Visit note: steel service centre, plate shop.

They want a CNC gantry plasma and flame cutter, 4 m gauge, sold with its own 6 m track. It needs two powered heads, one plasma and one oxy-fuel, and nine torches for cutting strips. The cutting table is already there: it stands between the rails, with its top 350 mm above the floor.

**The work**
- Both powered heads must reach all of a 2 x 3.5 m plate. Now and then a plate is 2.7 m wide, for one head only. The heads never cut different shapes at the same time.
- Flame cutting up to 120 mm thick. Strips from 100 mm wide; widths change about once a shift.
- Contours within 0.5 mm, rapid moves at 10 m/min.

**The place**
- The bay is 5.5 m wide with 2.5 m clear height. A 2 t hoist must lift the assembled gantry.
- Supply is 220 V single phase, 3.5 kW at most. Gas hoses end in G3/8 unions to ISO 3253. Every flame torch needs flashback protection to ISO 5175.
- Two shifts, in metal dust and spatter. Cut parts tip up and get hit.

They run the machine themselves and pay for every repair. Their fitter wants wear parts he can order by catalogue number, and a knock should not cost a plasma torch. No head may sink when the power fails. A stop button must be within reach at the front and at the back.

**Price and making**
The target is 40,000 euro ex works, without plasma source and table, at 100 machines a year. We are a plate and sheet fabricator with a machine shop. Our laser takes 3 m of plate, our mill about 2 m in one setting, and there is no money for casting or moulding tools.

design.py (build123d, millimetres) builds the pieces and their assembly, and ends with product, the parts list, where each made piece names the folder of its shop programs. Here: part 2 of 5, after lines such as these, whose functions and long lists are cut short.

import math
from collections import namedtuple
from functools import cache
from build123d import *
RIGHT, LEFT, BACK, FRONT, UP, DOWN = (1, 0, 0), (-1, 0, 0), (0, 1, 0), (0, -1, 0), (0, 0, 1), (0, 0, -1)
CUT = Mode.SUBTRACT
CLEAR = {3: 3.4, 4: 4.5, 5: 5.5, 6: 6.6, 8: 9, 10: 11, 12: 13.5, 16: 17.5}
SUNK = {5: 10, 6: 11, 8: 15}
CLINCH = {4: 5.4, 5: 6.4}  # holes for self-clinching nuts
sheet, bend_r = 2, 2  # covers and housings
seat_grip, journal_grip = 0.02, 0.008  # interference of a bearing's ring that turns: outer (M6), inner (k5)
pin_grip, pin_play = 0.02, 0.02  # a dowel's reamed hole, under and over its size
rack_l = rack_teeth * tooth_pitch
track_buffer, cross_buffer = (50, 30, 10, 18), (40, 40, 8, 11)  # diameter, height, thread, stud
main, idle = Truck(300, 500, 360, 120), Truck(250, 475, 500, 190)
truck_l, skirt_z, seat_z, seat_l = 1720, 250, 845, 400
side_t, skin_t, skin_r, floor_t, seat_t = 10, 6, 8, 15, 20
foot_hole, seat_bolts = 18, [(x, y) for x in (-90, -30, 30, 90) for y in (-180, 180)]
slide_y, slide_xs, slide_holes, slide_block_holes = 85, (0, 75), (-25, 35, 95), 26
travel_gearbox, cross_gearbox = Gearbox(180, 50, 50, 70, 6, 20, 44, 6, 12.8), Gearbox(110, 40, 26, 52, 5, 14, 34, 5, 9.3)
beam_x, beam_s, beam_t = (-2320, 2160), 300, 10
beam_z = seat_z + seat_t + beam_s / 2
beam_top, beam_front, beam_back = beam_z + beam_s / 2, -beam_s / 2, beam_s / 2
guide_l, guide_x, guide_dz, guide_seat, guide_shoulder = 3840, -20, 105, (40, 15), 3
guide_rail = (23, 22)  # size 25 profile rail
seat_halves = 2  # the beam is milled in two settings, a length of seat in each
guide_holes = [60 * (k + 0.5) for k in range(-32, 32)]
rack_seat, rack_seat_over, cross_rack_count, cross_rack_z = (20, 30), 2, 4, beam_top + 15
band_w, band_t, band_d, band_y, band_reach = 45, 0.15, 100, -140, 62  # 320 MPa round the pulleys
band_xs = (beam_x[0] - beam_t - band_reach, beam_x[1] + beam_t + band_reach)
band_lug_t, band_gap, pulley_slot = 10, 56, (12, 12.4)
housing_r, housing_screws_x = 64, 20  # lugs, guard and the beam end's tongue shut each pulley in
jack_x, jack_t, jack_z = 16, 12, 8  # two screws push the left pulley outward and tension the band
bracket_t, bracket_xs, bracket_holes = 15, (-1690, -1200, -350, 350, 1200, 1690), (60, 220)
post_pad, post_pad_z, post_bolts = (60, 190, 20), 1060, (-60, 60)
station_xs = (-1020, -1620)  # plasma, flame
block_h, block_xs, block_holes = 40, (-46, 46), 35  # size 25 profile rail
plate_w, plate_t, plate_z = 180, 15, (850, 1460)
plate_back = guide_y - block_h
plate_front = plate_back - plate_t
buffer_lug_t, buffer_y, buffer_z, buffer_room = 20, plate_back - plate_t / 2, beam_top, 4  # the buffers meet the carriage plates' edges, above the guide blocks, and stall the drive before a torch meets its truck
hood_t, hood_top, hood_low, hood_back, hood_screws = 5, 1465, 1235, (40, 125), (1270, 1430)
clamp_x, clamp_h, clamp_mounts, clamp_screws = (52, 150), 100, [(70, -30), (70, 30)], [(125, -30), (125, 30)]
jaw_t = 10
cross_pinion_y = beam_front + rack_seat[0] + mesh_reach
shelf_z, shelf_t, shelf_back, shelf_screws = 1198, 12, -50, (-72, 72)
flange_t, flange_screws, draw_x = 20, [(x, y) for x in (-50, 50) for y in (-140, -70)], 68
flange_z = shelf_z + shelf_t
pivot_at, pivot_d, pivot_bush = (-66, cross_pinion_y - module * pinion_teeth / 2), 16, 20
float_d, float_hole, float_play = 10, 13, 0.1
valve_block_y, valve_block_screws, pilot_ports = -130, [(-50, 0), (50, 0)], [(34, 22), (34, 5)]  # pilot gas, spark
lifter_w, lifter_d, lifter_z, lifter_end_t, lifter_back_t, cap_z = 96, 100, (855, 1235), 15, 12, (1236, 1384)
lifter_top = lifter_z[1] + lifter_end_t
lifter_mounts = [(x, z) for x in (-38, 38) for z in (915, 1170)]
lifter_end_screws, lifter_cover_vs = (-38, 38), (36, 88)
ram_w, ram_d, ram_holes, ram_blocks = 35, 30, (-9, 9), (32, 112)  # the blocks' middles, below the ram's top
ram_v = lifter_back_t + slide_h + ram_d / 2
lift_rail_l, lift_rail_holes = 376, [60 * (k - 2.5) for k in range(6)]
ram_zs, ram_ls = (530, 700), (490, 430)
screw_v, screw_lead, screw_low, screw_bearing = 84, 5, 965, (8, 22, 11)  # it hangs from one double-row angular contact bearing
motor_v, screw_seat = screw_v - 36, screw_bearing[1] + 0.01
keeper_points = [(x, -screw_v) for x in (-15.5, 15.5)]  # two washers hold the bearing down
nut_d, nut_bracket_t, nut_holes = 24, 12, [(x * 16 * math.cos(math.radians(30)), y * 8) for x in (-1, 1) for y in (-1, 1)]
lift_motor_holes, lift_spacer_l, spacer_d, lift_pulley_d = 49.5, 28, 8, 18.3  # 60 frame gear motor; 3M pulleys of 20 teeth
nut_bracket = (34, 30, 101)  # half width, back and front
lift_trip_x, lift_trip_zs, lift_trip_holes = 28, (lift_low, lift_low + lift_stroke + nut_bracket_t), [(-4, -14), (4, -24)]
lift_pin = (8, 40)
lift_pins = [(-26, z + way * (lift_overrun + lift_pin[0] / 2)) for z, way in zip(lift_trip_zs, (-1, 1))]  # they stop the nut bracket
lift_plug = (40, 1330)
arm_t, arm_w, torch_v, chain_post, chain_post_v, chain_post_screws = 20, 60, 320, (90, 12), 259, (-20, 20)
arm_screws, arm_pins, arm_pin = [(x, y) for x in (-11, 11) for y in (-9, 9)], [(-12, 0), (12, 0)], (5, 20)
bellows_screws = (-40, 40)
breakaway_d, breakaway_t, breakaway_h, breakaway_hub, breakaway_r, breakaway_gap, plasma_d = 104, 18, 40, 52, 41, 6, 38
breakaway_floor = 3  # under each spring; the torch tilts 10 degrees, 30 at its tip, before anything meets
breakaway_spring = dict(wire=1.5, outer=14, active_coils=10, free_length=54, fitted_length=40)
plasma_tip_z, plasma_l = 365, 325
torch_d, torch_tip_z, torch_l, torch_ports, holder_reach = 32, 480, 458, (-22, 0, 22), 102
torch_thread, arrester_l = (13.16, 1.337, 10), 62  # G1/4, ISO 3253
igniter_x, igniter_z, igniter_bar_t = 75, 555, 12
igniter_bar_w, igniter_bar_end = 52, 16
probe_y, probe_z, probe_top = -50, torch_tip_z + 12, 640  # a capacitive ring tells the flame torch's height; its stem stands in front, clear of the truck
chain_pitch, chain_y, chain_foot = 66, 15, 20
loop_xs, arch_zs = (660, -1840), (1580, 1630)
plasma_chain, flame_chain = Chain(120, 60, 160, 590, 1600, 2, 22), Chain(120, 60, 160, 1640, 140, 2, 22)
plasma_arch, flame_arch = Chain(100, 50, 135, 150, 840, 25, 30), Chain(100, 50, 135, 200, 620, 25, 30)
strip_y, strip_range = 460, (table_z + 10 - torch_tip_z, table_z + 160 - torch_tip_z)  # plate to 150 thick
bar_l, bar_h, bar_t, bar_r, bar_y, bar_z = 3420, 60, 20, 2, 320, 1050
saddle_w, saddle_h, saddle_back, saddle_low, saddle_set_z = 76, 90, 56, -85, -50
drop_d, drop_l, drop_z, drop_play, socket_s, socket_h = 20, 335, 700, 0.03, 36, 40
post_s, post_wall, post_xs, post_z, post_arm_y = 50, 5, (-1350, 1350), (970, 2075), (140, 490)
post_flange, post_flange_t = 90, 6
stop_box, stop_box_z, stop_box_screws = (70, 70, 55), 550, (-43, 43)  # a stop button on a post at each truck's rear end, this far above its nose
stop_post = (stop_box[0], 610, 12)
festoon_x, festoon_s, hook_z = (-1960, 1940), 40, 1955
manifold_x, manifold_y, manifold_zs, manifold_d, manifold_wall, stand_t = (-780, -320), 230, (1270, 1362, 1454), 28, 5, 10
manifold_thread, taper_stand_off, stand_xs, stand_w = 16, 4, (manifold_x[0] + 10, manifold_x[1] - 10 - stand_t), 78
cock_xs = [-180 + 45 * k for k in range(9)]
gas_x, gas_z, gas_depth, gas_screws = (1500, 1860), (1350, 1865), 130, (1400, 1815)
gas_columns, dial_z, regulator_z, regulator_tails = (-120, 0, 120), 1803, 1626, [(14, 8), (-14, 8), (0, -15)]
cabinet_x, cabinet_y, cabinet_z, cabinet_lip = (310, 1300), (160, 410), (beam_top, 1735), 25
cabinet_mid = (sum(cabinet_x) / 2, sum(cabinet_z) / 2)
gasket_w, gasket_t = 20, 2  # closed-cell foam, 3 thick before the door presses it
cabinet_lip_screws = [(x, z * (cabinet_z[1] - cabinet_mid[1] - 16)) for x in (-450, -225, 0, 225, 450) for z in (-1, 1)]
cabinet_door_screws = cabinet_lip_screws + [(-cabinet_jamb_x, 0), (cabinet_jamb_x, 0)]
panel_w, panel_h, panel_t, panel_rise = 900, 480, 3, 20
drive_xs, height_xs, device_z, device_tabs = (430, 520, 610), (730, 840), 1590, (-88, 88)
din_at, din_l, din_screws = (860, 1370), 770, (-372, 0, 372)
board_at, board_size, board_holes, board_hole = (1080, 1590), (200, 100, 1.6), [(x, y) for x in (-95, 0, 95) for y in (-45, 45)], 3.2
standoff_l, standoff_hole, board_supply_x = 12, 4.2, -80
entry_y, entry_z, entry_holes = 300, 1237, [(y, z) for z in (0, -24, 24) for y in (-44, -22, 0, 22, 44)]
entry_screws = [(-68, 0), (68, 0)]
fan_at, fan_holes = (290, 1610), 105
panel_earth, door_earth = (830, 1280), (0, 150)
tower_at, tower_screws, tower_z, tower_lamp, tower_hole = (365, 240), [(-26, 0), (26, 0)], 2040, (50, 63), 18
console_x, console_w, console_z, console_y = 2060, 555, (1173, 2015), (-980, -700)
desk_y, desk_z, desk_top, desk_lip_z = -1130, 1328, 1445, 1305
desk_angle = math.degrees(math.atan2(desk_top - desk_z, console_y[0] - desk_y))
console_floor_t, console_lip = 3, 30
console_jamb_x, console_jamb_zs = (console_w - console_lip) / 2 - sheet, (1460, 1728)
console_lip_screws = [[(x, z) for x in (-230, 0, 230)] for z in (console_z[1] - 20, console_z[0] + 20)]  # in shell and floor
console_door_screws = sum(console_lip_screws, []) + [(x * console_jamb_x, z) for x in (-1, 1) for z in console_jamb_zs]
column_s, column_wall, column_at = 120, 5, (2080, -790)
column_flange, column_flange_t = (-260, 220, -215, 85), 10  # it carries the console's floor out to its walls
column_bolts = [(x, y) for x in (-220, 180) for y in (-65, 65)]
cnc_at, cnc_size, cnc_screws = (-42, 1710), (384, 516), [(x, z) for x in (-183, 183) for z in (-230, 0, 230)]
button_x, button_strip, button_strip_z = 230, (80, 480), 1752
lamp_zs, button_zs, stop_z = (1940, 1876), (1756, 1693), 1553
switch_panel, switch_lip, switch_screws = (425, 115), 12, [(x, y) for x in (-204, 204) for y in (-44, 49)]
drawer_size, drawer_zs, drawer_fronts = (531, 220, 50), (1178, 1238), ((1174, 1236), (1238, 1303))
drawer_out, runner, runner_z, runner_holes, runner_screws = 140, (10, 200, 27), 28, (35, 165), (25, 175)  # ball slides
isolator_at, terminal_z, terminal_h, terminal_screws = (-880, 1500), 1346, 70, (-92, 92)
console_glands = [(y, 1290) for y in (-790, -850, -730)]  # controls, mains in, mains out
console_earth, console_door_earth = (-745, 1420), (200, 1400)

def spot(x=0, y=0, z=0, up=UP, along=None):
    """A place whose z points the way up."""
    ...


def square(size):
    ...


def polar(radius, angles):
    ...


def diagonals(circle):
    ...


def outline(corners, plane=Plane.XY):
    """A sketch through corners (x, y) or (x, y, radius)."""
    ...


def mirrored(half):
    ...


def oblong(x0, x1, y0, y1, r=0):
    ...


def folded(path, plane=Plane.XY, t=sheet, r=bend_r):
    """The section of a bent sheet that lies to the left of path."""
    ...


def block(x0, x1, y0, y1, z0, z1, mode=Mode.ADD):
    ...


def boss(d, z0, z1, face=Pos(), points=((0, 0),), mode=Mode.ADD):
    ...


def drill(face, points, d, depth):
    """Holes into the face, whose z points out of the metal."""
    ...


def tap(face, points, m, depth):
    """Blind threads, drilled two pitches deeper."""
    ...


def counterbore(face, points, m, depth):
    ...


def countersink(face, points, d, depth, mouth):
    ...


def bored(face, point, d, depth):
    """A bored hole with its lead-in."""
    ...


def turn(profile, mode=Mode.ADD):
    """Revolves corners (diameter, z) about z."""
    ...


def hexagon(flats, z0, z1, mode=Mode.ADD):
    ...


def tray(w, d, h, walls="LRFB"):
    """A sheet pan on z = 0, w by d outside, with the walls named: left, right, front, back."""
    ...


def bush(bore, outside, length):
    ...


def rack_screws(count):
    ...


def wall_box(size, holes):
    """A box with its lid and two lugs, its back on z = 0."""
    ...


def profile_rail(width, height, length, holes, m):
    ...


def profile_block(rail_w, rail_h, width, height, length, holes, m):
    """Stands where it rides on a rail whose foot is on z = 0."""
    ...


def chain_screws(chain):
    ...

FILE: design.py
def make_beam_end():
    """The band leaves through a slot in its tongue, and returns inside the beam."""
    half, tongue = beam_s / 2, band_gap / 2 + band_lug_t + 8
    with BuildPart() as p:
        extrude(outline([(half, -half), (half, half), (-half, half), (-half, tongue, 4), (band_y - housing_r, tongue), (band_y - housing_r, -tongue), (-half, -tongue, 4), (-half, -half)]), beam_t)
        for y in (band_y - band_d / 2, band_y + band_d / 2):
            extrude(outline(oblong(y - 4, y + 4, -band_w / 2 - 4, band_w / 2 + 4, 3)), beam_t, mode=CUT)
    return p.part


def make_beam_foot():
    with BuildPart() as p:
        extrude(outline(oblong(-idle.width / 2, idle.width / 2, -seat_l / 2, seat_l / 2, 5)), seat_t)
        drill(spot(z=seat_t), seat_bolts, foot_hole, seat_t)  # with play, to square the beam
    return p.part


def make_guide_seat():
    """The rail stands against its shoulder."""
    half, (w, t) = guide_l / seat_halves / 2, guide_seat
    with BuildPart() as p:
        block(-half, half, -w / 2, w / 2, 0, t)
        block(-half, half, -w / 2, -guide_rail[0] / 2, t, t + guide_shoulder)
        drill(spot(z=t), [(x, 0) for x in guide_holes if abs(x) < half], 6, t)
    return p.part


def make_rack_seat():
    """The rack lies on its top."""
    racks, (t, w) = cross_rack_count // seat_halves, rack_seat
    with BuildPart() as p:
        block(-racks * rack_l / 2, racks * rack_l / 2, -w / 2, w / 2, 0, t)
        countersink(spot(up=DOWN), [(x, 0) for x in rack_screws(racks)], CLEAR[6], t, 13.5)
    return p.part


def make_guide_rail():
    return profile_rail(*guide_rail, guide_l, guide_holes, 6)


def make_guide_block():
    return profile_block(*guide_rail, 48, block_h, 84, block_holes, 6)


def make_pulley_lug():
    """The pulley's axis on the origin, the beam toward +x."""
    with BuildPart() as p:
        extrude(outline([(-housing_r, -housing_r, 12), (band_reach, -housing_r), (band_reach, housing_r), (-housing_r, housing_r, 12)]), band_lug_t)
        with BuildSketch():
            SlotCenterToCenter(*pulley_slot)
        extrude(amount=band_lug_t, mode=CUT)
        for way in (FRONT, BACK):
            tap(spot(housing_screws_x, way[1] * housing_r, band_lug_t / 2, way), [(0, 0)], 5, 10)
    return p.part


housing_screws = [(housing_screws_x, z * (band_gap + band_lug_t) / 2) for z in (-1, 1)]


def make_pulley_guard():
    half, h = housing_r + sheet, band_gap + 2 * band_lug_t + 4
    with BuildPart() as p:
        extrude(folded([(band_reach - 1, half), (-half - 1, half), (-half - 1, -half), (band_reach - 1, -half)], Plane.XY.offset(-h / 2)), h)
        drill(spot(y=-half, up=FRONT), housing_screws, CLEAR[5], 2 * half)
    return p.part


def make_jack_block():
    with BuildPart() as p:
        block(-12, 12, 0, 20, 0, jack_t)
        drill(spot(z=jack_t), [(0, jack_z)], 8, jack_t)
    return p.part


def make_band_pulley():
    d, half = band_d - 2 * band_t, band_w / 2 + 0.3
    side = [(20.1, half + 3), (d + 8, half + 3), (d + 8, half), (d, half)]
    with BuildPart() as p:
        turn(side + [(c, -z) for c, z in side[::-1]])
        boss(28.1, -15.05, 15.05, mode=CUT)
    return p.part


def make_pulley_sleeve():
    with BuildPart() as p:
        boss(20, -band_gap / 2, band_gap / 2)
        boss(28, -15, 15)  # two sealed ball bearings
        boss(12.1, -band_gap / 2, band_gap / 2, mode=CUT)
    return p.part


def belt(span, d, t, width):
    with BuildPart() as p:
        with BuildSketch():
            SlotCenterToCenter(span, d + 2 * t)
            SlotCenterToCenter(span, d, mode=CUT)
        extrude(amount=width / 2, both=True)
    return p.part


def make_steel_band():
    return belt(band_xs[1] - band_xs[0], band_d - 2 * band_t, band_t, band_w)


def make_buffer_lug():
    """The buffer's axis on the origin, the beam toward +x."""
    reach = beam_front - buffer_y
    with BuildPart() as p:
        extrude(outline([(reach, -75), (reach, -5), (10, 18, 10), (-18, 18, 8), (-18, -18, 8)]), buffer_lug_t)
        drill(spot(z=buffer_lug_t), [(0, 0)], cross_buffer[2], buffer_lug_t)
    return p.part


def make_rear_bracket():
    """Carries the strip bar at its tip and the cabinet on its top; x from the beam's back, y from the bar's middle."""
    tip, top, reach = bar_y - beam_back, beam_top - bar_z, cabinet_y[1] - beam_back
    with BuildPart() as p:
        extrude(outline([(0, -90), (50, -90), (tip - 30, -12, 10), (tip, -12), (tip, 12), (110, 12, 15), (110, top - 45, 15), (reach, top - 30, 5), (reach, top), (0, top)]), bracket_t / 2, both=True)
        tap(spot(tip, up=RIGHT), [(0, 0)], 8, 18)
        tap(spot(y=top, up=BACK), [(x, 0) for x in bracket_holes], 8, 16)
    return p.part


def make_post_pad():
    w, h, t = post_pad
    with BuildPart() as p:
        block(-w / 2, w / 2, -h / 2, h / 2, 0, t)
        drill(spot(z=t), [(0, z) for z in post_bolts], 10, t)
    return p.part


def make_manifold_stand():
    """x from the beam's back, y from its top; a set screw holds each pipe."""
    pipe, top, half = manifold_y - beam_back, manifold_zs[-1] - beam_top + 35, stand_w / 2
    with BuildPart() as p:
        extrude(outline([(0, -90), (30, -90), (pipe + half, 20, 20), (pipe + half, top, 15), (pipe - half, top, 15), (pipe - half, 40, 20), (0, 0)]), stand_t)
        drill(spot(z=stand_t), [(pipe, z - beam_top) for z in manifold_zs], manifold_d + 0.5, stand_t)
        drill(spot(pipe + half, 0, stand_t / 2, RIGHT), [(z - beam_top, 0) for z in manifold_zs], 5, half)
    return p.part


# ---------------------------------------------------------------- carriages

block_screws = [(x + a, beam_z + dz + b) for x in block_xs for dz in (-guide_dz, guide_dz) for a, b in square(block_holes)]
arch_foot_z = arch_zs[0] - plasma_arch.fixed - chain_foot


def make_carriage_plate():
    """y is the height above the floor; the lifter's side is on top."""
    face = spot(z=plate_t)
    with BuildPart() as p:
        block(-plate_w / 2, plate_w / 2, *plate_z, 0, plate_t)
        counterbore(face, block_screws, 6, plate_t)
        counterbore(face, [(x, shelf_z + shelf_t / 2) for x in shelf_screws] + [(0, shelf_z + shelf_t / 2)], 6, plate_t)
        counterbore(face, [(x, beam_z + z) for x, z in clamp_mounts], 6, plate_t)
        drill(face, lifter_mounts, 6, plate_t)
        drill(face, [(x, arch_foot_z) for x in chain_screws(plasma_arch)], 5, plate_t)
        drill(face, [(draw_x, flange_z + flange_t / 2)], float_hole, plate_t)
        drill(face, [lift_plug], 16, plate_t)
        for way in (LEFT, RIGHT):
            tap(spot(way[0] * plate_w / 2, 0, plate_t / 2, way), [(z, 0) for z in hood_screws], 5, 10)
    return p.part


hood_chain_x = loop_xs[0] - plasma_chain.moving - chain_foot - station_xs[0]


def make_hood_top():
    half, top = plate_w / 2 + sheet, spot(z=hood_t)
    with BuildPart() as p:
        block(-half, half, plate_front, hood_back[1], 0, hood_t)
        drill(top, [(x, chain_y + y) for x in (-hood_chain_x, hood_chain_x) for y in chain_screws(plasma_chain)], 5, hood_t)
        drill(top * Pos(0, valve_block_y), valve_block_screws, 5, hood_t)
        extrude(outline(oblong(-40, 40, chain_y - 70, chain_y + 40, 15)), hood_t, mode=CUT)  # cables from the chain
    return p.part


def make_hood_side():
    with BuildPart() as p:
        extrude(outline([(plate_front, hood_low), (hood_back[0], hood_low, 5), (hood_back[1], hood_top - 20, 5), (hood_back[1], hood_top - hood_t), (plate_front, hood_top - hood_t)]), sheet)
        drill(spot(z=sheet), [(plate_front + plate_t / 2, z) for z in hood_screws], CLEAR[5], sheet)
    return p.part


clamp_t = band_y - band_d / 2 - plate_back


def make_band_clamp():
    with BuildPart() as p:
        extrude(outline(oblong(*clamp_x, -clamp_h / 2, clamp_h / 2, 5)), clamp_t)
        drill(spot(z=clamp_t), clamp_mounts, 6, clamp_t)
        drill(spot(z=clamp_t), clamp_screws, CLEAR[6], clamp_t)
    return p.part


def make_clamp_jaw():
    with BuildPart() as p:
        extrude(outline(oblong(clamp_x[1] - 50, clamp_x[1], -clamp_h / 2, clamp_h / 2, 5)), jaw_t)
        drill(spot(z=jaw_t), clamp_screws, 6, jaw_t)
    return p.part


def make_motor_shelf():
    with BuildPart() as p:
        extrude(outline(mirrored([(plate_w / 2, plate_back), (plate_w / 2, shelf_back, 8), (35, shelf_back, 3), (35, cross_pinion_y - 38, 15)])), shelf_t)
        drill(spot(z=shelf_t), flange_screws, 6, shelf_t)
        drill(spot(z=shelf_t), [pivot_at], pivot_d - pin_grip, shelf_t)
        tap(spot(0, plate_back, shelf_t / 2, FRONT), [(x, 0) for x in (*shelf_screws, 0)], 6, 14)
    return p.part


def make_motor_flange():
    """Swings on the shelf, and follows the rack; the pinion's axis on the origin."""
    front, face = plate_back + 10 - cross_pinion_y, spot(0, -cross_pinion_y, flange_t)
    with BuildPart() as p:
        extrude(outline(oblong(-84, 84, front, shelf_back - cross_pinion_y, 6)), flange_t)
        bored(face, (0, cross_pinion_y), cross_gearbox.nose, flange_t)
        bored(face, pivot_at, pivot_bush - pin_grip, flange_t)
        drill(spot(z=flange_t), diagonals(cross_gearbox.circle), CLEAR[5], flange_t)
        drill(face, flange_screws, float_hole, flange_t)
        tap(spot(draw_x, front, flange_t / 2, FRONT), [(0, 0)], 10, 28)
    return p.part


def make_pivot_bush():
    return bush(pivot_d + 0.03, pivot_bush, flange_t)


def make_flange_sleeve():
    """Its screw clamps it, and leaves the flange free under the washer."""
    return bush(CLEAR[6], float_d, flange_t + float_play)


def make_valve_block():
    """Three torch valves, the pilot valve and the ignition coil on one base: inlets toward +y, outlets upward."""
    with BuildPart() as p:
        block(-60, 60, -20, 20, 0, 5)
        extrude(outline(oblong(-40, 40, -45, 35, 4), Plane.XY.offset(5)), 160)
        boss(12, 165, 180, points=[(x, -20) for x in torch_ports])
        boss(9, 165, 180, points=pilot_ports)
        boss(12, 35, 45, spot(up=BACK), [(x, -130) for x in torch_ports])
        drill(spot(z=5), valve_block_screws, CLEAR[5], 5)
    return p.part


# ---------------------------------------------------------------- lifters

lifter_edge_holes = [(x, -lifter_back_t / 2) for x in lifter_end_screws]
lift_motor_points = [(x, y - motor_v) for x, y in square(lift_motor_holes)]
lift_wire_hole = (38, -motor_v - 8)
lift_rail_z = sum(lifter_z) / 2


def make_lifter_back():
    """y is the height above the floor."""
    face = spot(z=lifter_back_t)
    with BuildPart() as p:
        block(-lifter_w / 2, lifter_w / 2, *lifter_z, 0, lifter_back_t)
        counterbore(face, lifter_mounts, 6, lifter_back_t)
        drill(face, [(0, lift_rail_z + z) for z in lift_rail_holes], 4, lifter_back_t)
        drill(face, lift_pins, lift_pin[0] - pin_grip, lifter_back_t)
        drill(face, [(lift_trip_x + x, z + y) for z in lift_trip_zs for x, y in lift_trip_holes], 3, lifter_back_t)
        for z, way in zip(lifter_z, (FRONT, BACK)):
            tap(spot(0, z, lifter_back_t / 2, way), [(x, 0) for x in lifter_end_screws], 5, 12)
    return p.part


def lifter_end(top):
    face = spot(z=lifter_end_t)
    with BuildPart() as p:
        block(-lifter_w / 2, lifter_w / 2, -lifter_d, 0, 0, lifter_end_t)
        drill(face, lifter_edge_holes, CLEAR[5], lifter_end_t)
        if top:
            drill(face, [(0, -screw_v)], screw_bearing[1] - 4, lifter_end_t)
            bored(face, (0, -screw_v), screw_seat, screw_bearing[2])
            drill(face, lift_motor_points + keeper_points, 4, lifter_end_t)
            drill(face, [(0, -motor_v)], 15, lifter_end_t)
            drill(face, [lift_wire_hole], 9, lifter_end_t)
        else:
            extrude(outline(oblong(-ram_w / 2 - 2, ram_w / 2 + 2, -ram_v - ram_d / 2 - 2, -ram_v + ram_d / 2 + 2, 3)), lifter_end_t, mode=CUT)
            drill(face, [(x, -ram_v) for x in bellows_screws], 4, lifter_end_t)
        for way in (LEFT, RIGHT):
            tap(spot(way[0] * lifter_w / 2, 0, lifter_end_t / 2, way), [(-v, 0) for v in lifter_cover_vs], 4, 9)
    return p.part


def make_lifter_top():
    return lifter_end(True)


def make_lifter_bottom():
    return lifter_end(False)


def make_lifter_cover():
    half, front, low = lifter_w / 2 + sheet, lifter_d + 5, lifter_z[0] - lifter_end_t
    with BuildPart() as p:
        extrude(folded([(-half, -1), (-half, -front), (half, -front), (half, -1)], Plane.XY.offset(low)), lifter_top - low)
        drill(spot(half, up=RIGHT), [(-v, z) for v in lifter_cover_vs for z in (low + lifter_end_t / 2, lifter_top - lifter_end_t / 2)], CLEAR[4], 2 * half)
    return p.part


cap_d = lifter_d + 5 + sheet - 1


def make_lifter_cap():
    """Lies on its front, with its top toward -y."""
    w, h = lifter_w + 4 * sheet, cap_z[1] - cap_z[0]
    with BuildPart() as p:
        tray(w, h, cap_d, "LRF")
        drill(spot(w / 2, sum(cap_z) / 2 - lifter_top + lifter_end_t / 2, cap_d + 1, RIGHT), [(0, -v) for v in lifter_cover_vs], CLEAR[4], w)
    return p.part


ram_screws = [(x, y - z) for z in ram_blocks for x, y in square(slide_block_holes)]  # from the ram's top


def ram(station):
    """Bright bar on two guide blocks; four screws hold the arm on its foot, and two dowels whose holes are reamed through both."""
    length = ram_ls[station]
    with BuildPart() as p:
        block(-ram_w / 2, ram_w / 2, -ram_d / 2, ram_d / 2, 0, length)
        drill(spot(0, -ram_d / 2, length, FRONT), ram_screws, CLEAR[4], ram_d)
        tap(spot(z=length), [(x, 0) for x in ram_holes], 6, 12)
        tap(spot(up=DOWN), arm_screws, 6, 14)
        drill(spot(up=DOWN), arm_pins, arm_pin[0] - pin_grip, arm_pin[1] / 2 + 2)
    return p.part


def make_ram():
    return ram(0)


def make_short_ram():
    return ram(1)


def make_lift_rail():
    return profile_rail(15, 15, lift_rail_l, lift_rail_holes, 4)


def make_nut_bracket():
    """Its screws are tightened with the nut at the top, which lines it up with the bearing."""
    half, back, front = nut_bracket
    with BuildPart() as p:
        block(-half, half, -front, -back, 0, nut_bracket_t)
        counterbore(spot(0, -ram_v, nut_bracket_t), [(x, 0) for x in ram_holes], 6, nut_bracket_t)
        bored(spot(z=nut_bracket_t), (0, -screw_v), nut_d, nut_bracket_t)
        drill(spot(0, -screw_v, nut_bracket_t), nut_holes, 4, nut_bracket_t)
    return p.part


def make_ball_screw():
    """1205 with a machined end, its foot free; z is the height above the floor."""
    journal, shoulder = screw_bearing[0] + journal_grip, lifter_top - screw_bearing[2]
    with BuildPart() as p:
        turn([(0, screw_low), (10, screw_low), (12, screw_low + 1), (12, shoulder), (journal, shoulder), (journal, lifter_top), (8, lifter_top), (8, lifter_top + 23), (6, lifter_top + 24), (0, lifter_top + 24)])
        block(3.4, 5, -5, 5, lifter_top + 0.5, lifter_top + 24, CUT)
    return p.part


def make_ball_nut():
    with BuildPart() as p:
        boss(40, 0, 8)
        for side in (-1, 1):
            block(-20, 20, side * 15, side * 20, 0, 8, CUT)
        boss(nut_d - 0.04, -32, 0)
        boss(12.1, -32, 8, mode=CUT)
        drill(spot(z=8), nut_holes, CLEAR[4], 8)
    return p.part


def make_lift_pulley():
    with BuildPart() as p:
        turn([(0, 0), (12, 0), (12, 4.5), (23, 4.5), (23, 5.7), (lift_pulley_d, 5.7), (lift_pulley_d, 15.3), (23, 15.3), (23, 16.5), (14, 16.5), (14, 18), (0, 18)])
        boss(1.8, 5.7, 15.3, points=polar(lift_pulley_d / 2 - 0.3, range(9, 360, 18)), mode=CUT)
        boss(8, 0, 18, mode=CUT)
        block(3.42, 4.5, -3, 3, 1, 18)
    return p.part


def make_lift_belt():
    return belt(screw_v - motor_v, lift_pulley_d, 1.3, 9)


def make_lift_motor():
    """Gearbox, motor and, on its end, a brake that a spring shuts when the power goes."""
    with BuildPart() as p:
        extrude(outline(oblong(-30, 30, -30, 30, 4)), 30)
        turn([(0, 30), (52, 30), (52, 80), (46, 80), (46, 100, 3), (0, 100)])
        drill(spot(z=30), square(lift_motor_holes), CLEAR[4], 30)
        boss(8.1, 0, 6, mode=CUT)
        boss(36.1, 6, 20, mode=CUT)
    return p.part


def make_lift_motor_shaft():
    with BuildPart() as p:
        boss(36, 6.05, 19.95)
        boss(8.02, -lift_spacer_l + 1, 7)
        block(3.4, 5, -5, 5, -lift_spacer_l, -5, CUT)
    return p.part


def make_motor_spacer():
    return bush(CLEAR[4], spacer_d, lift_spacer_l)


def make_lift_switch():
    """Flat inductive switch on z = 0; it senses the nut bracket 2 above its head."""
    with BuildPart() as p:
        block(-8, 8, -30, 8, 0, 10)
        block(-8, 8, -8, 8, 10, nut_bracket[1] - lifter_back_t - 2)
        drill(spot(z=10), lift_trip_holes, CLEAR[3], 10)
    return p.part


def make_lifter_plug():
    """Eight poles: motor, brake, both limits and their supply."""
    with BuildPart() as p:
        boss(16, -12, 0)
        hexagon(20, 0, 4)
        turn([(0, 4), (19, 4), (19, 22), (14, 26), (14, 40), (0, 40)])
    return p.part


def make_bellows():
    h, folds = lifter_z[0] - lifter_end_t - ram_zs[0], 16
    line = [(70 - 14 * (k % 2 == 0), 2 + (h - 4) * k / (2 * folds)) for k in range(2 * folds + 1)]
    with BuildPart() as p:
        turn([(53, 0), (66, 0), (66, 2), *line, (66, h - 2), (66, h), (53, h)] + [(d - 3, z) for d, z in line[::-1]])
        for z in (2, h):
            for side in (-1, 1):
                block(side * 30, side * 46, -8, 8, z - 2, z)
            drill(spot(z=z), [(x, 0) for x in bellows_screws], CLEAR[4], 2)
    return p.part


# ---------------------------------------------------------------- torches

cone_points, spring_points = polar(breakaway_r, (90, 210, 330)), polar(breakaway_r, (30, 150, 270))
sensor_points, sensor_gap = [(breakaway_r, 0), (-breakaway_r, 0)], 3.5  # whichever way the torch tilts, one of the two lifts


def arm_holes():
    face = spot(z=arm_t)
    drill(face * Pos(0, -ram_v), arm_screws, CLEAR[6], arm_t)
    drill(face * Pos(0, -ram_v), arm_pins, arm_pin[0] + pin_play, arm_t)
    drill(face, [(x, -chain_post_v) for x in chain_post_screws], CLEAR[6], arm_t)


def make_plasma_arm():
    face = spot(z=arm_t)
    with BuildPart() as p:
        with BuildSketch() as s:
            with Locations((0, -ram_v)):
                Circle(48)
            with Locations((0, -torch_v)):
                Circle(breakaway_d / 2)
            with Locations((0, -(ram_v + torch_v) / 2)):
                Rectangle(arm_w, torch_v - ram_v)
            fillet(s.vertices().filter_by(lambda v: abs(abs(v.X) - arm_w / 2) < 0.01), 15)
        extrude(amount=arm_t)
        arm_holes()
        drill(face, [(x, -ram_v) for x in bellows_screws], 4, arm_t)
        drill(face * Pos(0, -torch_v), [(0, 0)], 54, arm_t)
        drill(face * Pos(0, -torch_v), cone_points, 8, arm_t)
        drill(face * Pos(0, -torch_v), spring_points, 5, arm_t)
    return p.part


def make_flame_arm():
    face = spot(z=arm_t)
    with BuildPart() as p:
        extrude(outline(oblong(-arm_w / 2, arm_w / 2, -chain_post_v - 9, 22 - ram_v, 4)), arm_t)
        arm_holes()
        drill(face, [(0, holder_reach - torch_v)], 8, arm_t)
    return p.part


arch_end_zs = [z - chain.moving - chain_foot for z, chain in zip(arch_zs, (plasma_arch, flame_arch))]


def arch_post(station):
    (w, t), hole = chain_post, arch_end_zs[station] - ram_zs[station]
    with BuildPart() as p:
        extrude(outline(mirrored([(30, 0), (30, hole - 60, 20), (w / 2 + 3, hole - 25, 10), (w / 2 + 3, hole + 40, 6)])), t / 2, both=True)
        drill(spot(z=t / 2), [(x, hole) for x in chain_screws(plasma_arch)], 5, t)
        tap(spot(up=FRONT), [(x, 0) for x in chain_post_screws], 6, 14)
    return p.part


def make_plasma_chain_post():
    return arch_post(0)


def make_flame_chain_post():
    return arch_post(1)


breakaway_set_zs, breakaway_set_way = (breakaway_t + 5, breakaway_h - 6), Rot(0, 0, -60)


def make_breakaway_ring():
    bore, hub = plasma_d + 0.1, breakaway_hub
    with BuildPart() as p:
        turn([(bore + 1, 0), (breakaway_d - 1, 0), (breakaway_d, 0.5), (breakaway_d, breakaway_t - 0.5), (breakaway_d - 1, breakaway_t), (hub, breakaway_t), (hub, breakaway_h - 1), (hub - 2, breakaway_h), (bore + 1, breakaway_h), (bore, breakaway_h - 0.5), (bore, 0.5)])
        countersink(spot(up=DOWN), [(x, -y) for x, y in cone_points], 3, breakaway_t, 10)
        drill(spot(z=breakaway_t), spring_points, 9, breakaway_t)  # room to tilt on the M5 screws
        drill(spot(z=breakaway_t), spring_points, breakaway_spring["outer"] + 3, breakaway_t - breakaway_floor)
        drill(spot(z=breakaway_t), sensor_points, 8, breakaway_t)
        drill(breakaway_set_way * spot(hub / 2, up=RIGHT), [(0, z) for z in breakaway_set_zs], 6, hub / 2)
    return p.part


def make_cone_point():
    """ISO 4027 M8x20, its point on the origin and toward -z."""
    with BuildPart() as p:
        turn([(0, 1), (2, 1), (8, 4), (8, 21), (0, 21)])
        hexagon(4, 17, 21, CUT)
    return p.part


def make_proximity_switch():
    with BuildPart() as p:
        boss(8, 0, 34)
        boss(7, 34, 46)
    return p.part


def make_plasma_torch():
    """Its tip on z = 0."""
    with BuildPart() as p:
        turn([(0, 70), (plasma_d, 70), (plasma_d, plasma_l - 10), (30, plasma_l), (0, plasma_l)])
    return p.part


def make_plasma_cap():
    with BuildPart() as p:
        turn([(0, 0), (10, 0), (30, 10), (44, 18), (44, 66), (40, 70), (0, 70)])
        boss(2, 0, 12, mode=CUT)
    return p.part


def make_flame_torch():
    """Three-hose machine torch with its rack toward -y and its tip on z = 0."""
    head = torch_l - 58
    with BuildPart() as p:
        turn([(0, 0), (9, 0), (15, 14), (15, 30), (22, 30), (22, 56), (torch_d, 60), (torch_d, head), (0, head)])
        hexagon(24, 30, 48)
        block(-3, 3, -torch_d / 2 - 4, 0, 120, head - 40)
        block(-33, 33, -12, 12, head, head + 30)
        boss(15, head + 30, torch_l, points=[(x, 0) for x in torch_ports])
        boss(torch_thread[0], torch_l, torch_l + torch_thread[2], points=[(x, 0) for x in torch_ports])
        valves = [(x, -head - 15 - 28 * (x == 0)) for x in torch_ports]
        boss(7, 0, 26, spot(up=BACK), valves)
        boss(20, 24, 32, spot(up=BACK), valves)
        boss(1.5, 0, 20, mode=CUT)
    return p.part


def make_arrester(fuel):
    """Flashback arrester with non-return valve, ISO 5175: its swivel nut on z = 0, a hose tail on top; that for fuel is left-hand, and notched."""
    with BuildPart() as p:
        hexagon(17, 0, 13)
        turn([(0, 13), (20, 13), (20, 42), (16, 45), (9, 45), (9, arrester_l), (0, arrester_l)])
        drill(spot(up=DOWN), [(0, 0)], torch_thread[0], torch_thread[2] + 1)
        if fuel:
            turn([(17.5, 6), (21, 5), (21, 7)], CUT)
    return p.part


def torch_holder():
    """Sleeve with height knob and friction screw; the top of its lug on z = 0."""
    boss(44, -30, 30)
    block(-14, 14, -44, 0, -18, 18)
    extrude(outline(oblong(-13, 13, -holder_reach - 13, -40, 6), Plane.XY.offset(-12)), 12)
    boss(14, -22, 24, spot(0, -30, 0, RIGHT))
    boss(40, 24, 36, spot(0, -30, 0, RIGHT))
    boss(torch_d + 0.1, -30, 30, mode=CUT)
    block(-3.05, 3.05, -torch_d / 2 - 4.1, 0, -30, 30, CUT)


def make_flame_holder():
    """Two cheeks on its lug take the arm between them."""
    half = arm_w / 2 + 0.2
    with BuildPart() as p:
        torch_holder()
        extrude(outline(mirrored([(half + 6, -12), (half + 6, 10), (half + 1, 10), (half, 9), (half, 0)]), Plane.XZ.offset(holder_reach)), 20, both=True)
        drill(spot(), [(0, -holder_reach)], CLEAR[8], 12)
    return p.part


def make_strip_holder():
    """A countersunk screw goes through its socket into the drop rod."""
    half = socket_s / 2
    with BuildPart() as p:
        torch_holder()
        extrude(outline(oblong(-half, half, -holder_reach - half, half - holder_reach, 6), Plane.XY.offset(-12)), socket_h + 12)
        bored(spot(z=socket_h), (0, -holder_reach), drop_d + drop_play, socket_h + 1)
        countersink(spot(0, -holder_reach - half, socket_h / 2, FRONT), [(0, 0)], CLEAR[8], half, 18)
    return p.part


igniter_set_screws = [spot(x, y, igniter_bar_t / 2, way) for x, y, way in ((-igniter_bar_w / 2, 0, LEFT), (0, probe_y - igniter_bar_end, FRONT), (igniter_x + igniter_bar_end, 0, RIGHT))]  # on torch, probe and igniter


def make_igniter_bar():
    face, half, end = spot(z=igniter_bar_t), igniter_bar_w / 2, igniter_bar_end
    corners = [(-half, half), (-half, probe_y - end), (end, probe_y - end), (end, -half), (igniter_x + end, -half), (igniter_x + end, half)]
    with BuildPart() as p:
        extrude(outline([(*c, 8) for c in corners]), igniter_bar_t)
        drill(face, [(0, 0)], torch_d + 0.5, igniter_bar_t)
        drill(face, [(igniter_x, 0), (0, probe_y)], 12.5, igniter_bar_t)
        for edge, depth in zip(igniter_set_screws, (half, end, end)):
            drill(edge, [(0, 0)], 5, depth)
    return p.part


def make_height_probe():
    """Its ring lies round the torch's axis; z is the height above the floor."""
    with BuildPart() as p:
        boss(64, probe_z, probe_z + 3)
        block(-6, 6, probe_y - 6, 0, probe_z, probe_z + 3)
        boss(44, probe_z, probe_z + 3, mode=CUT)
        boss(12, probe_z, probe_top, points=[(0, probe_y)])
    return p.part


def make_igniter():
    """Pilot burner with spark plug; the bar's underside on z = 0."""
    with BuildPart() as p:
        boss(12, -45, 215)
        boss(12, -4, 40, spot(0, 0, -43, (-0.8, 0, -0.6)))
        boss(16, -30, -12)
    return p.part


# ---------------------------------------------------------------- drag chains

def chain_links(chain):
    """Each pin's place along the fixed run (y = -r), round the loop and back along the moving run; y points into the loop."""
    length = chain.fixed + math.pi * chain.r + chain.moving
    count = round(length / chain_pitch)
    for k in range(count):
        s = (k + 0.5) * length / count - chain.fixed
        a = min(max(s / chain.r, 0), math.pi)
        yield Rot(0, 0, math.degrees(a)) * Pos(s - a * chain.r, -chain.r), math.degrees(a)


def make_drag_chain(chain):
    w, h, r, wall = chain.w / 2, chain.h / 2, chain.r, 5
    links = list(chain_links(chain))
    with BuildPart() as p:
        with BuildSketch() as side:
            Circle(r + h)
            Circle(r - h, mode=CUT)
            Rectangle(2 * (r + h), 2 * (r + h), align=(Align.MAX, Align.CENTER), mode=CUT)
            for run, y in ((chain.fixed, -r), (chain.moving, r)):
                with Locations((-run / 2, y)):
                    Rectangle(run, 2 * h)
            with Locations(*[link * Pos(0, y) for link, _ in links for y in (-h, h)]):
                Rectangle(9, 9, rotation=45, mode=CUT)
        for run, y, lift in ((chain.fixed, -r - h, chain.fixed_lift), (chain.moving, r - h, chain.moving_lift)):
            block(-run - 2 * chain_foot, chain_foot - run, y - lift, y + 4, -w, w)
            foot, holes = spot(-run - chain_foot, y + 4, 0, BACK), [(0, z) for z in chain_screws(chain)]
            drill(foot, holes, CLEAR[5], lift + 4)
            if lift > 2:
                drill(foot, holes, SUNK[5], lift - 2)
        with BuildPart(mode=Mode.PRIVATE) as cheek:
            extrude(side.sketch, wall)
            boss(20, -1.5, 0, points=[tuple(link.position)[:2] for link, _ in links])  # heads of the hinge pins
        bar = Box(20, 4, 2 * (w - wall), mode=Mode.PRIVATE)
        bars = [link * Pos(chain_pitch / 3, h - 3) for link, _ in links[:-1]]
        bars += [link * Pos(chain_pitch / 3, 5.5 - h) for link, angle in links[:-1] if chain.w > 100 or angle > 100]  # the arches take their hoses in from behind
        add([Pos(0, 0, -w) * cheek.part, (Pos(0, 0, -w) * cheek.part).mirror(Plane.XY)] + [place * bar for place in bars], clean=False)
    return p.part


# ---------------------------------------------------------------- strip torches, festoon and gas

def make_strip_bar():
    with BuildPart() as p:
        extrude(outline(oblong(-bar_h / 2, bar_h / 2, 0, bar_t, bar_r), Plane.YZ), bar_l / 2, both=True)
        countersink(spot(z=bar_t), [(x, 0) for x in bracket_xs[1:-1]], CLEAR[8], bar_t, 18)
        drill(spot(z=bar_t), [(bracket_xs[0], 0), (bracket_xs[-1], 0)], CLEAR[8], bar_t)  # these heads stop the saddles
    return p.part


drop_y = strip_y - holder_reach
lip_z = round(bar_h / 2 - 2 * bar_r + bar_r * math.sqrt(2), 2) + 0.02  # where each lip's 45 degree face passes the bar's front
saddle_jaw = [(-14, saddle_h / 2), (-14, lip_z - 9), (-9, lip_z - 9), (3, lip_z + 3), (bar_t + 1.5, lip_z + 3)]
saddle_section = [*saddle_jaw, *[(y, -z) for y, z in saddle_jaw[::-1]], (bar_t, -saddle_h / 2), (bar_t, saddle_low), (saddle_back, saddle_low), (saddle_back, saddle_h / 2)]
drop_holes = (socket_h / 2, bar_z + saddle_set_z - drop_z)


def make_strip_saddle():
    """An extrusion whose knob wedges both lips on the bar's front corners; the origin is the middle of the bar's front."""
    with BuildPart() as p:
        extrude(outline(saddle_section, Plane.YZ), saddle_w / 2, both=True)
        bored(spot(z=saddle_low, up=DOWN), (0, bar_y - drop_y), drop_d + drop_play, drop_z + drop_l + 2 - bar_z - saddle_low)
        drill(spot(0, saddle_back, 0, BACK), [(0, 0)], 8, saddle_back - bar_t)
        countersink(spot(0, saddle_back, saddle_set_z, BACK), [(0, 0)], CLEAR[8], saddle_back - drop_y + bar_y, 18)
    return p.part


def make_star_knob():
    """Its tip on z = 0."""
    with BuildPart() as p:
        boss(8, 0, 42)
        boss(18, 42, 54)
        boss(40, 54, 66)
        boss(12, 54, 66, points=polar(23, range(0, 360, 60)), mode=CUT)
    return p.part


def make_drop_rod():
    """Bright bar; its two cross threads clock the torch on the saddle."""
    with BuildPart() as p:
        boss(drop_d, 0, drop_l)
        drill(spot(y=-drop_d / 2, up=FRONT), [(0, z) for z in drop_holes], 8, drop_d)
    return p.part


def box_tube(size, wall, z0, z1):
    extrude(outline(oblong(-size / 2, size / 2, -size / 2, size / 2, 2 * wall), Plane.XY.offset(z0)), z1 - z0)
    extrude(outline(oblong(wall - size / 2, size / 2 - wall, wall - size / 2, size / 2 - wall, wall), Plane.XY.offset(z0)), z1 - z0, mode=CUT)


def post_holes():
    """The bolts clamp the front wall alone; their heads go in through the back."""
    for way, d in ((FRONT, CLEAR[10]), (BACK, 18)):
        drill(spot(0, way[1] * post_s / 2, post_pad_z, way), [(0, z) for z in post_bolts], d, post_wall)


def make_festoon_post():
    with BuildPart() as p:
        box_tube(post_s, post_wall, post_z[0], post_z[1] - post_flange_t)
        post_holes()
    return p.part


def make_post_flange():
    with BuildPart() as p:
        extrude(outline(oblong(-post_flange / 2, post_flange / 2, -post_flange / 2, post_flange / 2, 5)), post_flange_t)
    return p.part


def make_arm_cap():
    with BuildPart() as p:
        extrude(outline(oblong(1 - post_s / 2, post_s / 2 - 1, 1 - post_s / 2, post_s / 2 - 1, 2 * post_wall - 1)), post_flange_t)
    return p.part


def make_stop_post():
    """Stands on the truck's nose and carries the stop box on its back."""
    w, h, t = stop_post
    with BuildPart() as p:
        extrude(outline(mirrored([(w / 2, 0), (w / 2, h, 10)])), t)
        drill(spot(z=t), [(0, stop_box_z + z) for z in stop_box_screws], 5, t)
    return p.part


def make_stop_box():
    with BuildPart() as p:
        wall_box(stop_box, stop_box_screws)
        drill(spot(z=stop_box[2]), [(0, 0)], 22, stop_box[2] - 3)
    return p.part


def make_festoon_arm():
    with BuildPart() as p:
        box_tube(post_s, post_wall, *post_arm_y)
        drill(spot(0, post_s / 2, strip_y, BACK), [(0, 0)], CLEAR[8], post_wall)
    return p.part


def make_festoon_track():
    """C rail; its top on z = 0."""
    half = festoon_s / 2
    with BuildPart() as p:
        extrude(folded([(8, -festoon_s), (half, -festoon_s), (half, 0), (-half, 0), (-half, -festoon_s), (-8, -festoon_s)], Plane.YZ.offset(festoon_x[0])), festoon_x[1] - festoon_x[0])
        drill(spot(), [(x, 0) for x in post_xs], CLEAR[8], sheet)
    return p.part


def make_trolley():
    """The C rail's top on z = 0."""
    wheel_z, ring_z = 12 + sheet - festoon_s, hook_z - post_z[1]
    with BuildPart() as p:
        for side in (-1, 1):
            boss(24, side * 9, side * 15, spot(0, 0, wheel_z, BACK), [(-14, 0), (14, 0)])
        boss(6, -10, 10, spot(0, 0, wheel_z, BACK), [(-14, 0), (14, 0)])
        block(-22, 22, -3, 3, wheel_z - 24, wheel_z + 6)
        block(-5, 5, -3, 3, ring_z + 26, wheel_z - 20)
        boss(58, -5, 5, spot(0, 0, ring_z, RIGHT))
        boss(48, -5, 5, spot(0, 0, ring_z, RIGHT), mode=CUT)
    return p.part


manifold_l = manifold_x[1] - manifold_x[0]


def make_manifold():
    """Plug, valve and cocks have taper threads, DIN 158, and go in with a sealant that is approved for oxygen."""
    with BuildPart() as p:
        boss(manifold_d, -manifold_l / 2, manifold_l / 2, spot(up=RIGHT))
        boss(manifold_d - 2 * manifold_wall, -manifold_l / 2, manifold_l / 2, spot(up=RIGHT), mode=CUT)
        for way in (LEFT, RIGHT):
            drill(spot(way[0] * manifold_l / 2, up=way), [(0, 0)], 20, manifold_thread + 3)  # M20x1.5
            drill(spot(way[0] * manifold_l / 2, up=way), [(0, 0)], 18.5, manifold_thread + 6)
        drill(spot(z=manifold_d / 2), [(x, 0) for x in cock_xs], 10, manifold_d / 2)  # M10x1
    return p.part


def make_manifold_plug():
    with BuildPart() as p:
        hexagon(27, 0, 9)
        boss(20, -taper_stand_off - manifold_thread, 0)
    return p.part


def make_solenoid_valve():
    """Its outlet screws into the manifold, toward -z; its coil stands toward +y."""
    with BuildPart() as p:
        boss(20, -taper_stand_off - manifold_thread, 0)
        hexagon(27, 0, 30)
        block(-18, 18, -18, 18, 30, 100)
        block(-20, 20, 18, 62, 42, 88)
        boss(14, 100, 125)
        boss(8, -taper_stand_off - manifold_thread, 125, mode=CUT)
    return p.part


def make_gas_cock():
    """Angle cock on z = 0: lever toward -y, hose tail toward +y."""
    with BuildPart() as p:
        boss(10, -7, 0)
        hexagon(15, 0, 8)
        boss(18, 8, 42)
        boss(10, 0, 28, spot(0, 0, 30, BACK))
        boss(8, 0, 18, spot(0, 0, 24, FRONT))
        block(-6, 6, -21, -17, 12, 50)
        boss(5, -7, 30, mode=CUT)
        boss(5, 0, 28, spot(0, 0, 30, BACK), mode=CUT)
    return p.part


def make_gas_leg():
    with BuildPart() as p:
        box_tube(post_s, post_wall, post_z[0], gas_z[1])
        post_holes()
        drill(spot(post_s / 2, up=RIGHT), [(0, z) for z in gas_screws], 5, post_s)
    return p.part


gas_mid = (sum(gas_x) / 2, sum(gas_z) / 2)


def make_gas_panel():
    """Lies on its face; open at the back, so that no gas gathers. y points down on the machine."""
    w = gas_x[1] - gas_x[0]
    with BuildPart() as p:
        tray(w, gas_z[1] - gas_z[0], gas_depth)
        drill(spot(z=sheet), [(x, gas_mid[1] - z) for x in gas_columns for z in (dial_z, regulator_z)], 22.5, sheet)
        drill(spot(w / 2, 0, post_s / 2, RIGHT), [(gas_mid[1] - z, 0) for z in gas_screws], CLEAR[5], w)
    return p.part

def make_gas_gauge():
    with BuildPart() as p:
        turn([(0, -20), (22, -20), (22, 0), (66, 0), (68, 22), (62, 24), (60, 21), (0, 21)])
        block(-1, 1, -6, 24, 21, 22)
        for a in range(-135, 136, 27):
            with Locations(Rot(0, 0, a) * Pos(0, 26, 21)):
                Box(1, 5, 0.6, mode=CUT)
    return p.part


def make_regulator():
    """Behind the panel, whose inside is z = 0; its neck reaches through."""
    with BuildPart() as p:
        turn([(0, -62), (46, -62), (46, -34), (64, -30), (64, -18), (34, 0), (22, 0), (22, 16), (8, 16), (8, 46), (0, 46)])
        boss(12, -80, -60, points=regulator_tails)
        boss(8, 0, 35, spot(z=-48, up=BACK))  # gauge port
        boss(5, -7, 7, spot(0, 0, 42, RIGHT))
    return p.part


def make_regulator_cap():
    with BuildPart() as p:
        turn([(22, 0), (66, 0), (66, 6), (44, 26), (26, 30), (22, 30)])
    return p.part


# ---------------------------------------------------------------- cabinet

cabinet_w, cabinet_d, cabinet_h = cabinet_x[1] - cabinet_x[0], cabinet_y[1] - cabinet_y[0], cabinet_z[1] - cabinet_z[0]
cabinet_feet = [(x, beam_back + y) for x in bracket_xs[3:5] for y in bracket_holes]


def make_cabinet_shell():
    """The origin is the middle of its front."""
    h = cabinet_h / 2
    with BuildPart() as p:
        extrude(folded([(cabinet_d, h - cabinet_lip), (cabinet_d, h), (0, h), (0, -h), (cabinet_d, -h), (cabinet_d, cabinet_lip - h)], Plane.YZ), cabinet_w / 2 - sheet, both=True)
        drill(spot(y=cabinet_d, up=BACK), cabinet_lip_screws, CLINCH[5], sheet)
        drill(spot(-cabinet_mid[0], -cabinet_y[0], sheet - h), cabinet_feet, CLEAR[8], sheet)
        tower = spot(tower_at[0] - cabinet_mid[0], tower_at[1] - cabinet_y[0], h)
        drill(tower, tower_screws, CLINCH[5], sheet)
        drill(tower, [(0, 0)], tower_hole, sheet)
    return p.part


def make_cabinet_side():
    """x from the cabinet's front, y from its middle."""
    face = spot(-cabinet_y[0], -cabinet_mid[1], sheet)
    with BuildPart() as p:
        extrude(outline(oblong(0, cabinet_d, -cabinet_h / 2, cabinet_h / 2, sheet + bend_r)), sheet)
        extrude(outline(oblong(-58, 58, -36, 36, 4), Plane(face * Pos(entry_y, entry_z))), -sheet, mode=CUT)
        drill(face * Pos(entry_y, entry_z), entry_screws, CLINCH[5], sheet)
        with BuildSketch(Plane(face * Pos(*fan_at))):
            with GridLocations(0, 11, 1, 9):
                SlotOverall(88, 6)
        extrude(amount=-sheet, mode=CUT)
        drill(face * Pos(*fan_at), square(fan_holes), CLEAR[4], sheet)
    return p.part


def jamb(width, z0, z1, holes):
    """The upright lip of a door's opening."""
    with BuildPart() as p:
        block(-width / 2, width / 2, z0, z1, 0, sheet)
        drill(spot(z=sheet), [(0, z) for z in holes], CLINCH[5], sheet)
    return p.part


def gasket(edges, holes):
    with BuildPart() as p:
        extrude(outline(oblong(*edges, 5)), gasket_t)
        extrude(outline(oblong(*[edge + way * gasket_w for edge, way in zip(edges, (1, -1, 1, -1))], 5)), gasket_t, mode=CUT)
        drill(spot(z=gasket_t), holes, CLEAR[5], gasket_t)
    return p.part


def make_cabinet_jamb():
    return jamb(cabinet_lip, cabinet_lip - cabinet_h / 2, cabinet_h / 2 - cabinet_lip, [0])


def make_cabinet_gasket():
    return gasket((4 - cabinet_w / 2, cabinet_w / 2 - 4, 4 - cabinet_h / 2, cabinet_h / 2 - 4), cabinet_door_screws)


def make_cabinet_door():
    with BuildPart() as p:
        extrude(outline(oblong(-cabinet_w / 2, cabinet_w / 2, 4 - cabinet_h / 2, cabinet_h / 2 - 4, 5)), sheet)
        drill(spot(z=sheet), cabinet_door_screws, CLEAR[5], sheet)
        drill(spot(z=sheet), [door_earth], 5, sheet)
    return p.part


panel_nuts = [(x, device_z + z) for x in drive_xs + height_xs for z in device_tabs] + [(din_at[0] + x, din_at[1]) for x in din_screws]


def make_mounting_panel():
    """The middle of the face that carries the gear is the origin."""
    w = panel_w / 2
    face = spot(-cabinet_mid[0], 0, -cabinet_mid[1], BACK)
    with BuildPart() as p:
        extrude(folded([(w, -panel_rise), (w, 0), (-w, 0), (-w, -panel_rise)], t=panel_t, r=panel_t), panel_h / 2, both=True)
        drill(face, [(x, -z) for x, z in panel_nuts], CLINCH[4], panel_t)
        drill(face, [(panel_earth[0], -panel_earth[1])], 5, panel_t)
        drill(face, [(board_at[0] + x, -board_at[1] - y) for x, y in board_holes], standoff_hole, panel_t)
    return p.part


def make_wall_device(w, depth):
    """A finned case with two mounting tabs on z = 0 and a terminal strip on its face."""
    with BuildPart() as p:
        block(-w / 2, w / 2, -80, 80, 0, depth)
        block(-12, 12, -96, 96, 0, 3)
        for k in range(6):
            block(-w / 2, 14 - w / 2, -80, 80, 15 + 16 * k, 24 + 16 * k, CUT)
        block(-8, 8, -70, 30, depth, depth + 12)
        drill(spot(z=3), [(0, y) for y in device_tabs], CLEAR[4], 3)
    return p.part


def make_din_rail(length, holes):
    """EN 60715, 35 x 7.5."""
    with BuildPart() as p:
        extrude(outline(mirrored([(13.5, 0), (13.5, 6.5), (17.5, 6.5), (17.5, 7.5), (12.5, 7.5), (12.5, 1)]), Plane.YZ), length / 2, both=True)
        drill(spot(z=1), [(x, 0) for x in holes], CLEAR[4], 1)
    return p.part


def make_din_device(w, h, depth, ways):
    """Clips over the rail, whose back is z = 0."""
    with BuildPart() as p:
        block(-w / 2, w / 2, -h / 2, h / 2, 7.5, depth - 14)
        block(-w / 2, w / 2, -h / 4, h / 4, depth - 14, depth)
        for side in (-1, 1):
            extrude(outline([(side * y, z) for y, z in ((17.55, 7.5), (19, 7.5), (19, 2), (18, 2), (17, 5.5), (17, 6.45), (17.55, 6.45))], Plane.YZ), w / 2, both=True)
        drill(spot(z=depth - 14), [((k + 0.5) * w / ways - w / 2, y * h * 0.375) for k in range(ways) for y in (-1, 1)], min(5, 0.7 * w / ways), 6)
    return p.part


def make_relay_board():
    w, h, t = board_size
    with BuildPart() as p:
        block(-w / 2, w / 2, -h / 2, h / 2, 0, t)
        drill(spot(z=t), board_holes, board_hole, t)
    return p.part


def make_cable_entry():
    with BuildPart() as p:
        extrude(outline(oblong(-78, 78, -43, 43, 8)), 10)
        drill(spot(z=10), entry_holes, 13, 10)
        drill(spot(z=10), entry_screws, CLEAR[5], 10)
    return p.part


def make_fan():
    """It blows in through its mat, on z = 0, and keeps the cabinet above the pressure outside."""
    with BuildPart() as p:
        extrude(outline(oblong(-60, 60, -60, 60, 6)), 37)
        boss(110, 0, 2, mode=CUT)
        boss(114, 12, 37, mode=CUT)
        boss(45, 12, 35)
        for a in range(0, 360, 72):
            with Locations(Rot(0, 0, a) * Pos(36, 0, 25) * Rot(30, 0, 0)):
                Box(34, 26, 1.5)
        drill(spot(z=37), square(fan_holes), 4, 37)
    return p.part


def make_vent_filter():
    """A frame with its mat, which keeps the cutting dust from the drives."""
    with BuildPart() as p:
        extrude(outline(oblong(-60, 60, -60, 60, 6)), 12)
        for z in (0, 10):
            boss(110, z, z + 2, mode=CUT)
        drill(spot(z=12), square(fan_holes), 4, 12)
    return p.part


def make_tower_base():
    h = tower_z - cabinet_z[1]
    with BuildPart() as p:
        # its spigot lines the hole in the cabinet's roof
        turn([(14, -6), (tower_hole - 0.4, -6), (tower_hole - 0.4, 0), (68, 0), (68, 5), (34, 5), (30, 30), (30, h - 70), (tower_lamp[0], h - 60), (tower_lamp[0], h), (14, h)])
        drill(spot(z=5), tower_screws, CLEAR[5], 5)
    return p.part


def make_tower_lamp():
    d, h = tower_lamp
    with BuildPart() as p:
        turn([(0, 0), (d - 4, 0), (d - 4, 8), (d, 10), (d, h, 2), (0, h)])
    return p.part


# ---------------------------------------------------------------- console

console_inside = console_w / 2 - sheet
column_top = console_z[0] - column_flange_t
console_face = spot(0, console_y[0], 0, FRONT)
desk_face = spot(0, (desk_y + console_y[0]) / 2, (desk_z + desk_top) / 2) * Rot(desk_angle, 0, 0)
column_dx = column_at[0] - console_x


def make_console_column():
    with BuildPart() as p:
        box_tube(column_s, column_wall, main.nose, column_top)
    return p.part


def make_column_flange():
    with BuildPart() as p:
        extrude(outline(oblong(*column_flange, 10)), column_flange_t)
        drill(spot(z=column_flange_t), column_bolts, 8, column_flange_t)
    return p.part


def make_console_shell():
    with BuildPart() as p:
        extrude(folded([(console_y[1], console_z[1] - console_lip), (console_y[1], console_z[1]), (console_y[0], console_z[1]), (console_y[0], desk_top), (desk_y, desk_z), (desk_y, desk_lip_z)], Plane.YZ), console_inside, both=True)
        cnc = console_face * Pos(*cnc_at)
        extrude(outline(oblong(-175, 175, -240, 240, 5), Plane(cnc)), -sheet, mode=CUT)
        drill(cnc, cnc_screws, 4.8, sheet)  # coarse, as they lie far apart
        drill(console_face, [(button_x, z) for z in lamp_zs], 12.2, sheet)
        drill(console_face, [(button_x, z) for z in (*button_zs, stop_z)], 22.5, sheet)
        extrude(outline(oblong(-195, 195, -38, 44, 5), Plane(desk_face)), -sheet, mode=CUT)
        drill(desk_face, switch_screws, CLINCH[4], sheet)
        drill(spot(y=console_y[1], up=BACK), [(x, -z) for x, z in console_lip_screws[0]], CLINCH[5], sheet)
    return p.part


def console_side(right):
    edge = sheet + bend_r
    with BuildPart() as p:
        extrude(outline([(desk_y, console_z[0]), (console_y[1], console_z[0]), (console_y[1], console_z[1], edge), (console_y[0], console_z[1], edge), (console_y[0], desk_top, bend_r), (desk_y, desk_z, edge)]), sheet)
        drill(spot(z=sheet), [(desk_y + y, z + runner_z) for y in runner_holes for z in drawer_zs], CLEAR[4], sheet)
        if right:
            drill(spot(z=sheet), [isolator_at, *console_glands], 22.5, sheet)
        else:
            drill(spot(z=sheet), [(sum(console_y) / 2 + y, terminal_z) for y in terminal_screws], 4, sheet)
            drill(spot(z=sheet), [console_earth], 5, sheet)
    return p.part


def make_console_left_side():
    return console_side(False)


def make_console_right_side():
    return console_side(True)


def make_console_floor():
    with BuildPart() as p:
        extrude(folded([(desk_y, console_z[0]), (console_y[1], console_z[0]), (console_y[1], console_z[0] + console_lip + 5)], Plane.YZ, console_floor_t, console_floor_t), console_inside, both=True)
        foot = spot(column_dx, column_at[1], console_z[0] + console_floor_t)
        drill(foot, column_bolts, CLEAR[8], console_floor_t)
        drill(spot(y=console_y[1], up=BACK), [(x, -z) for x, z in console_lip_screws[1]], CLINCH[5], console_floor_t)
    return p.part


def make_console_door():
    with BuildPart() as p:
        extrude(outline(oblong(-console_w / 2, console_w / 2, console_z[0] + 6, console_z[1] - 6, 5)), sheet)
        drill(spot(z=sheet), console_door_screws, CLEAR[5], sheet)
        drill(spot(z=sheet), [console_door_earth], 5, sheet)
    return p.part


def make_console_jamb():
    return jamb(console_lip, console_z[0] + console_lip + 5, console_z[1] - console_lip, console_jamb_zs)


def make_console_gasket():
    return gasket((5 - console_w / 2, console_w / 2 - 5, console_z[0] + 9, console_z[1] - 9), console_door_screws)
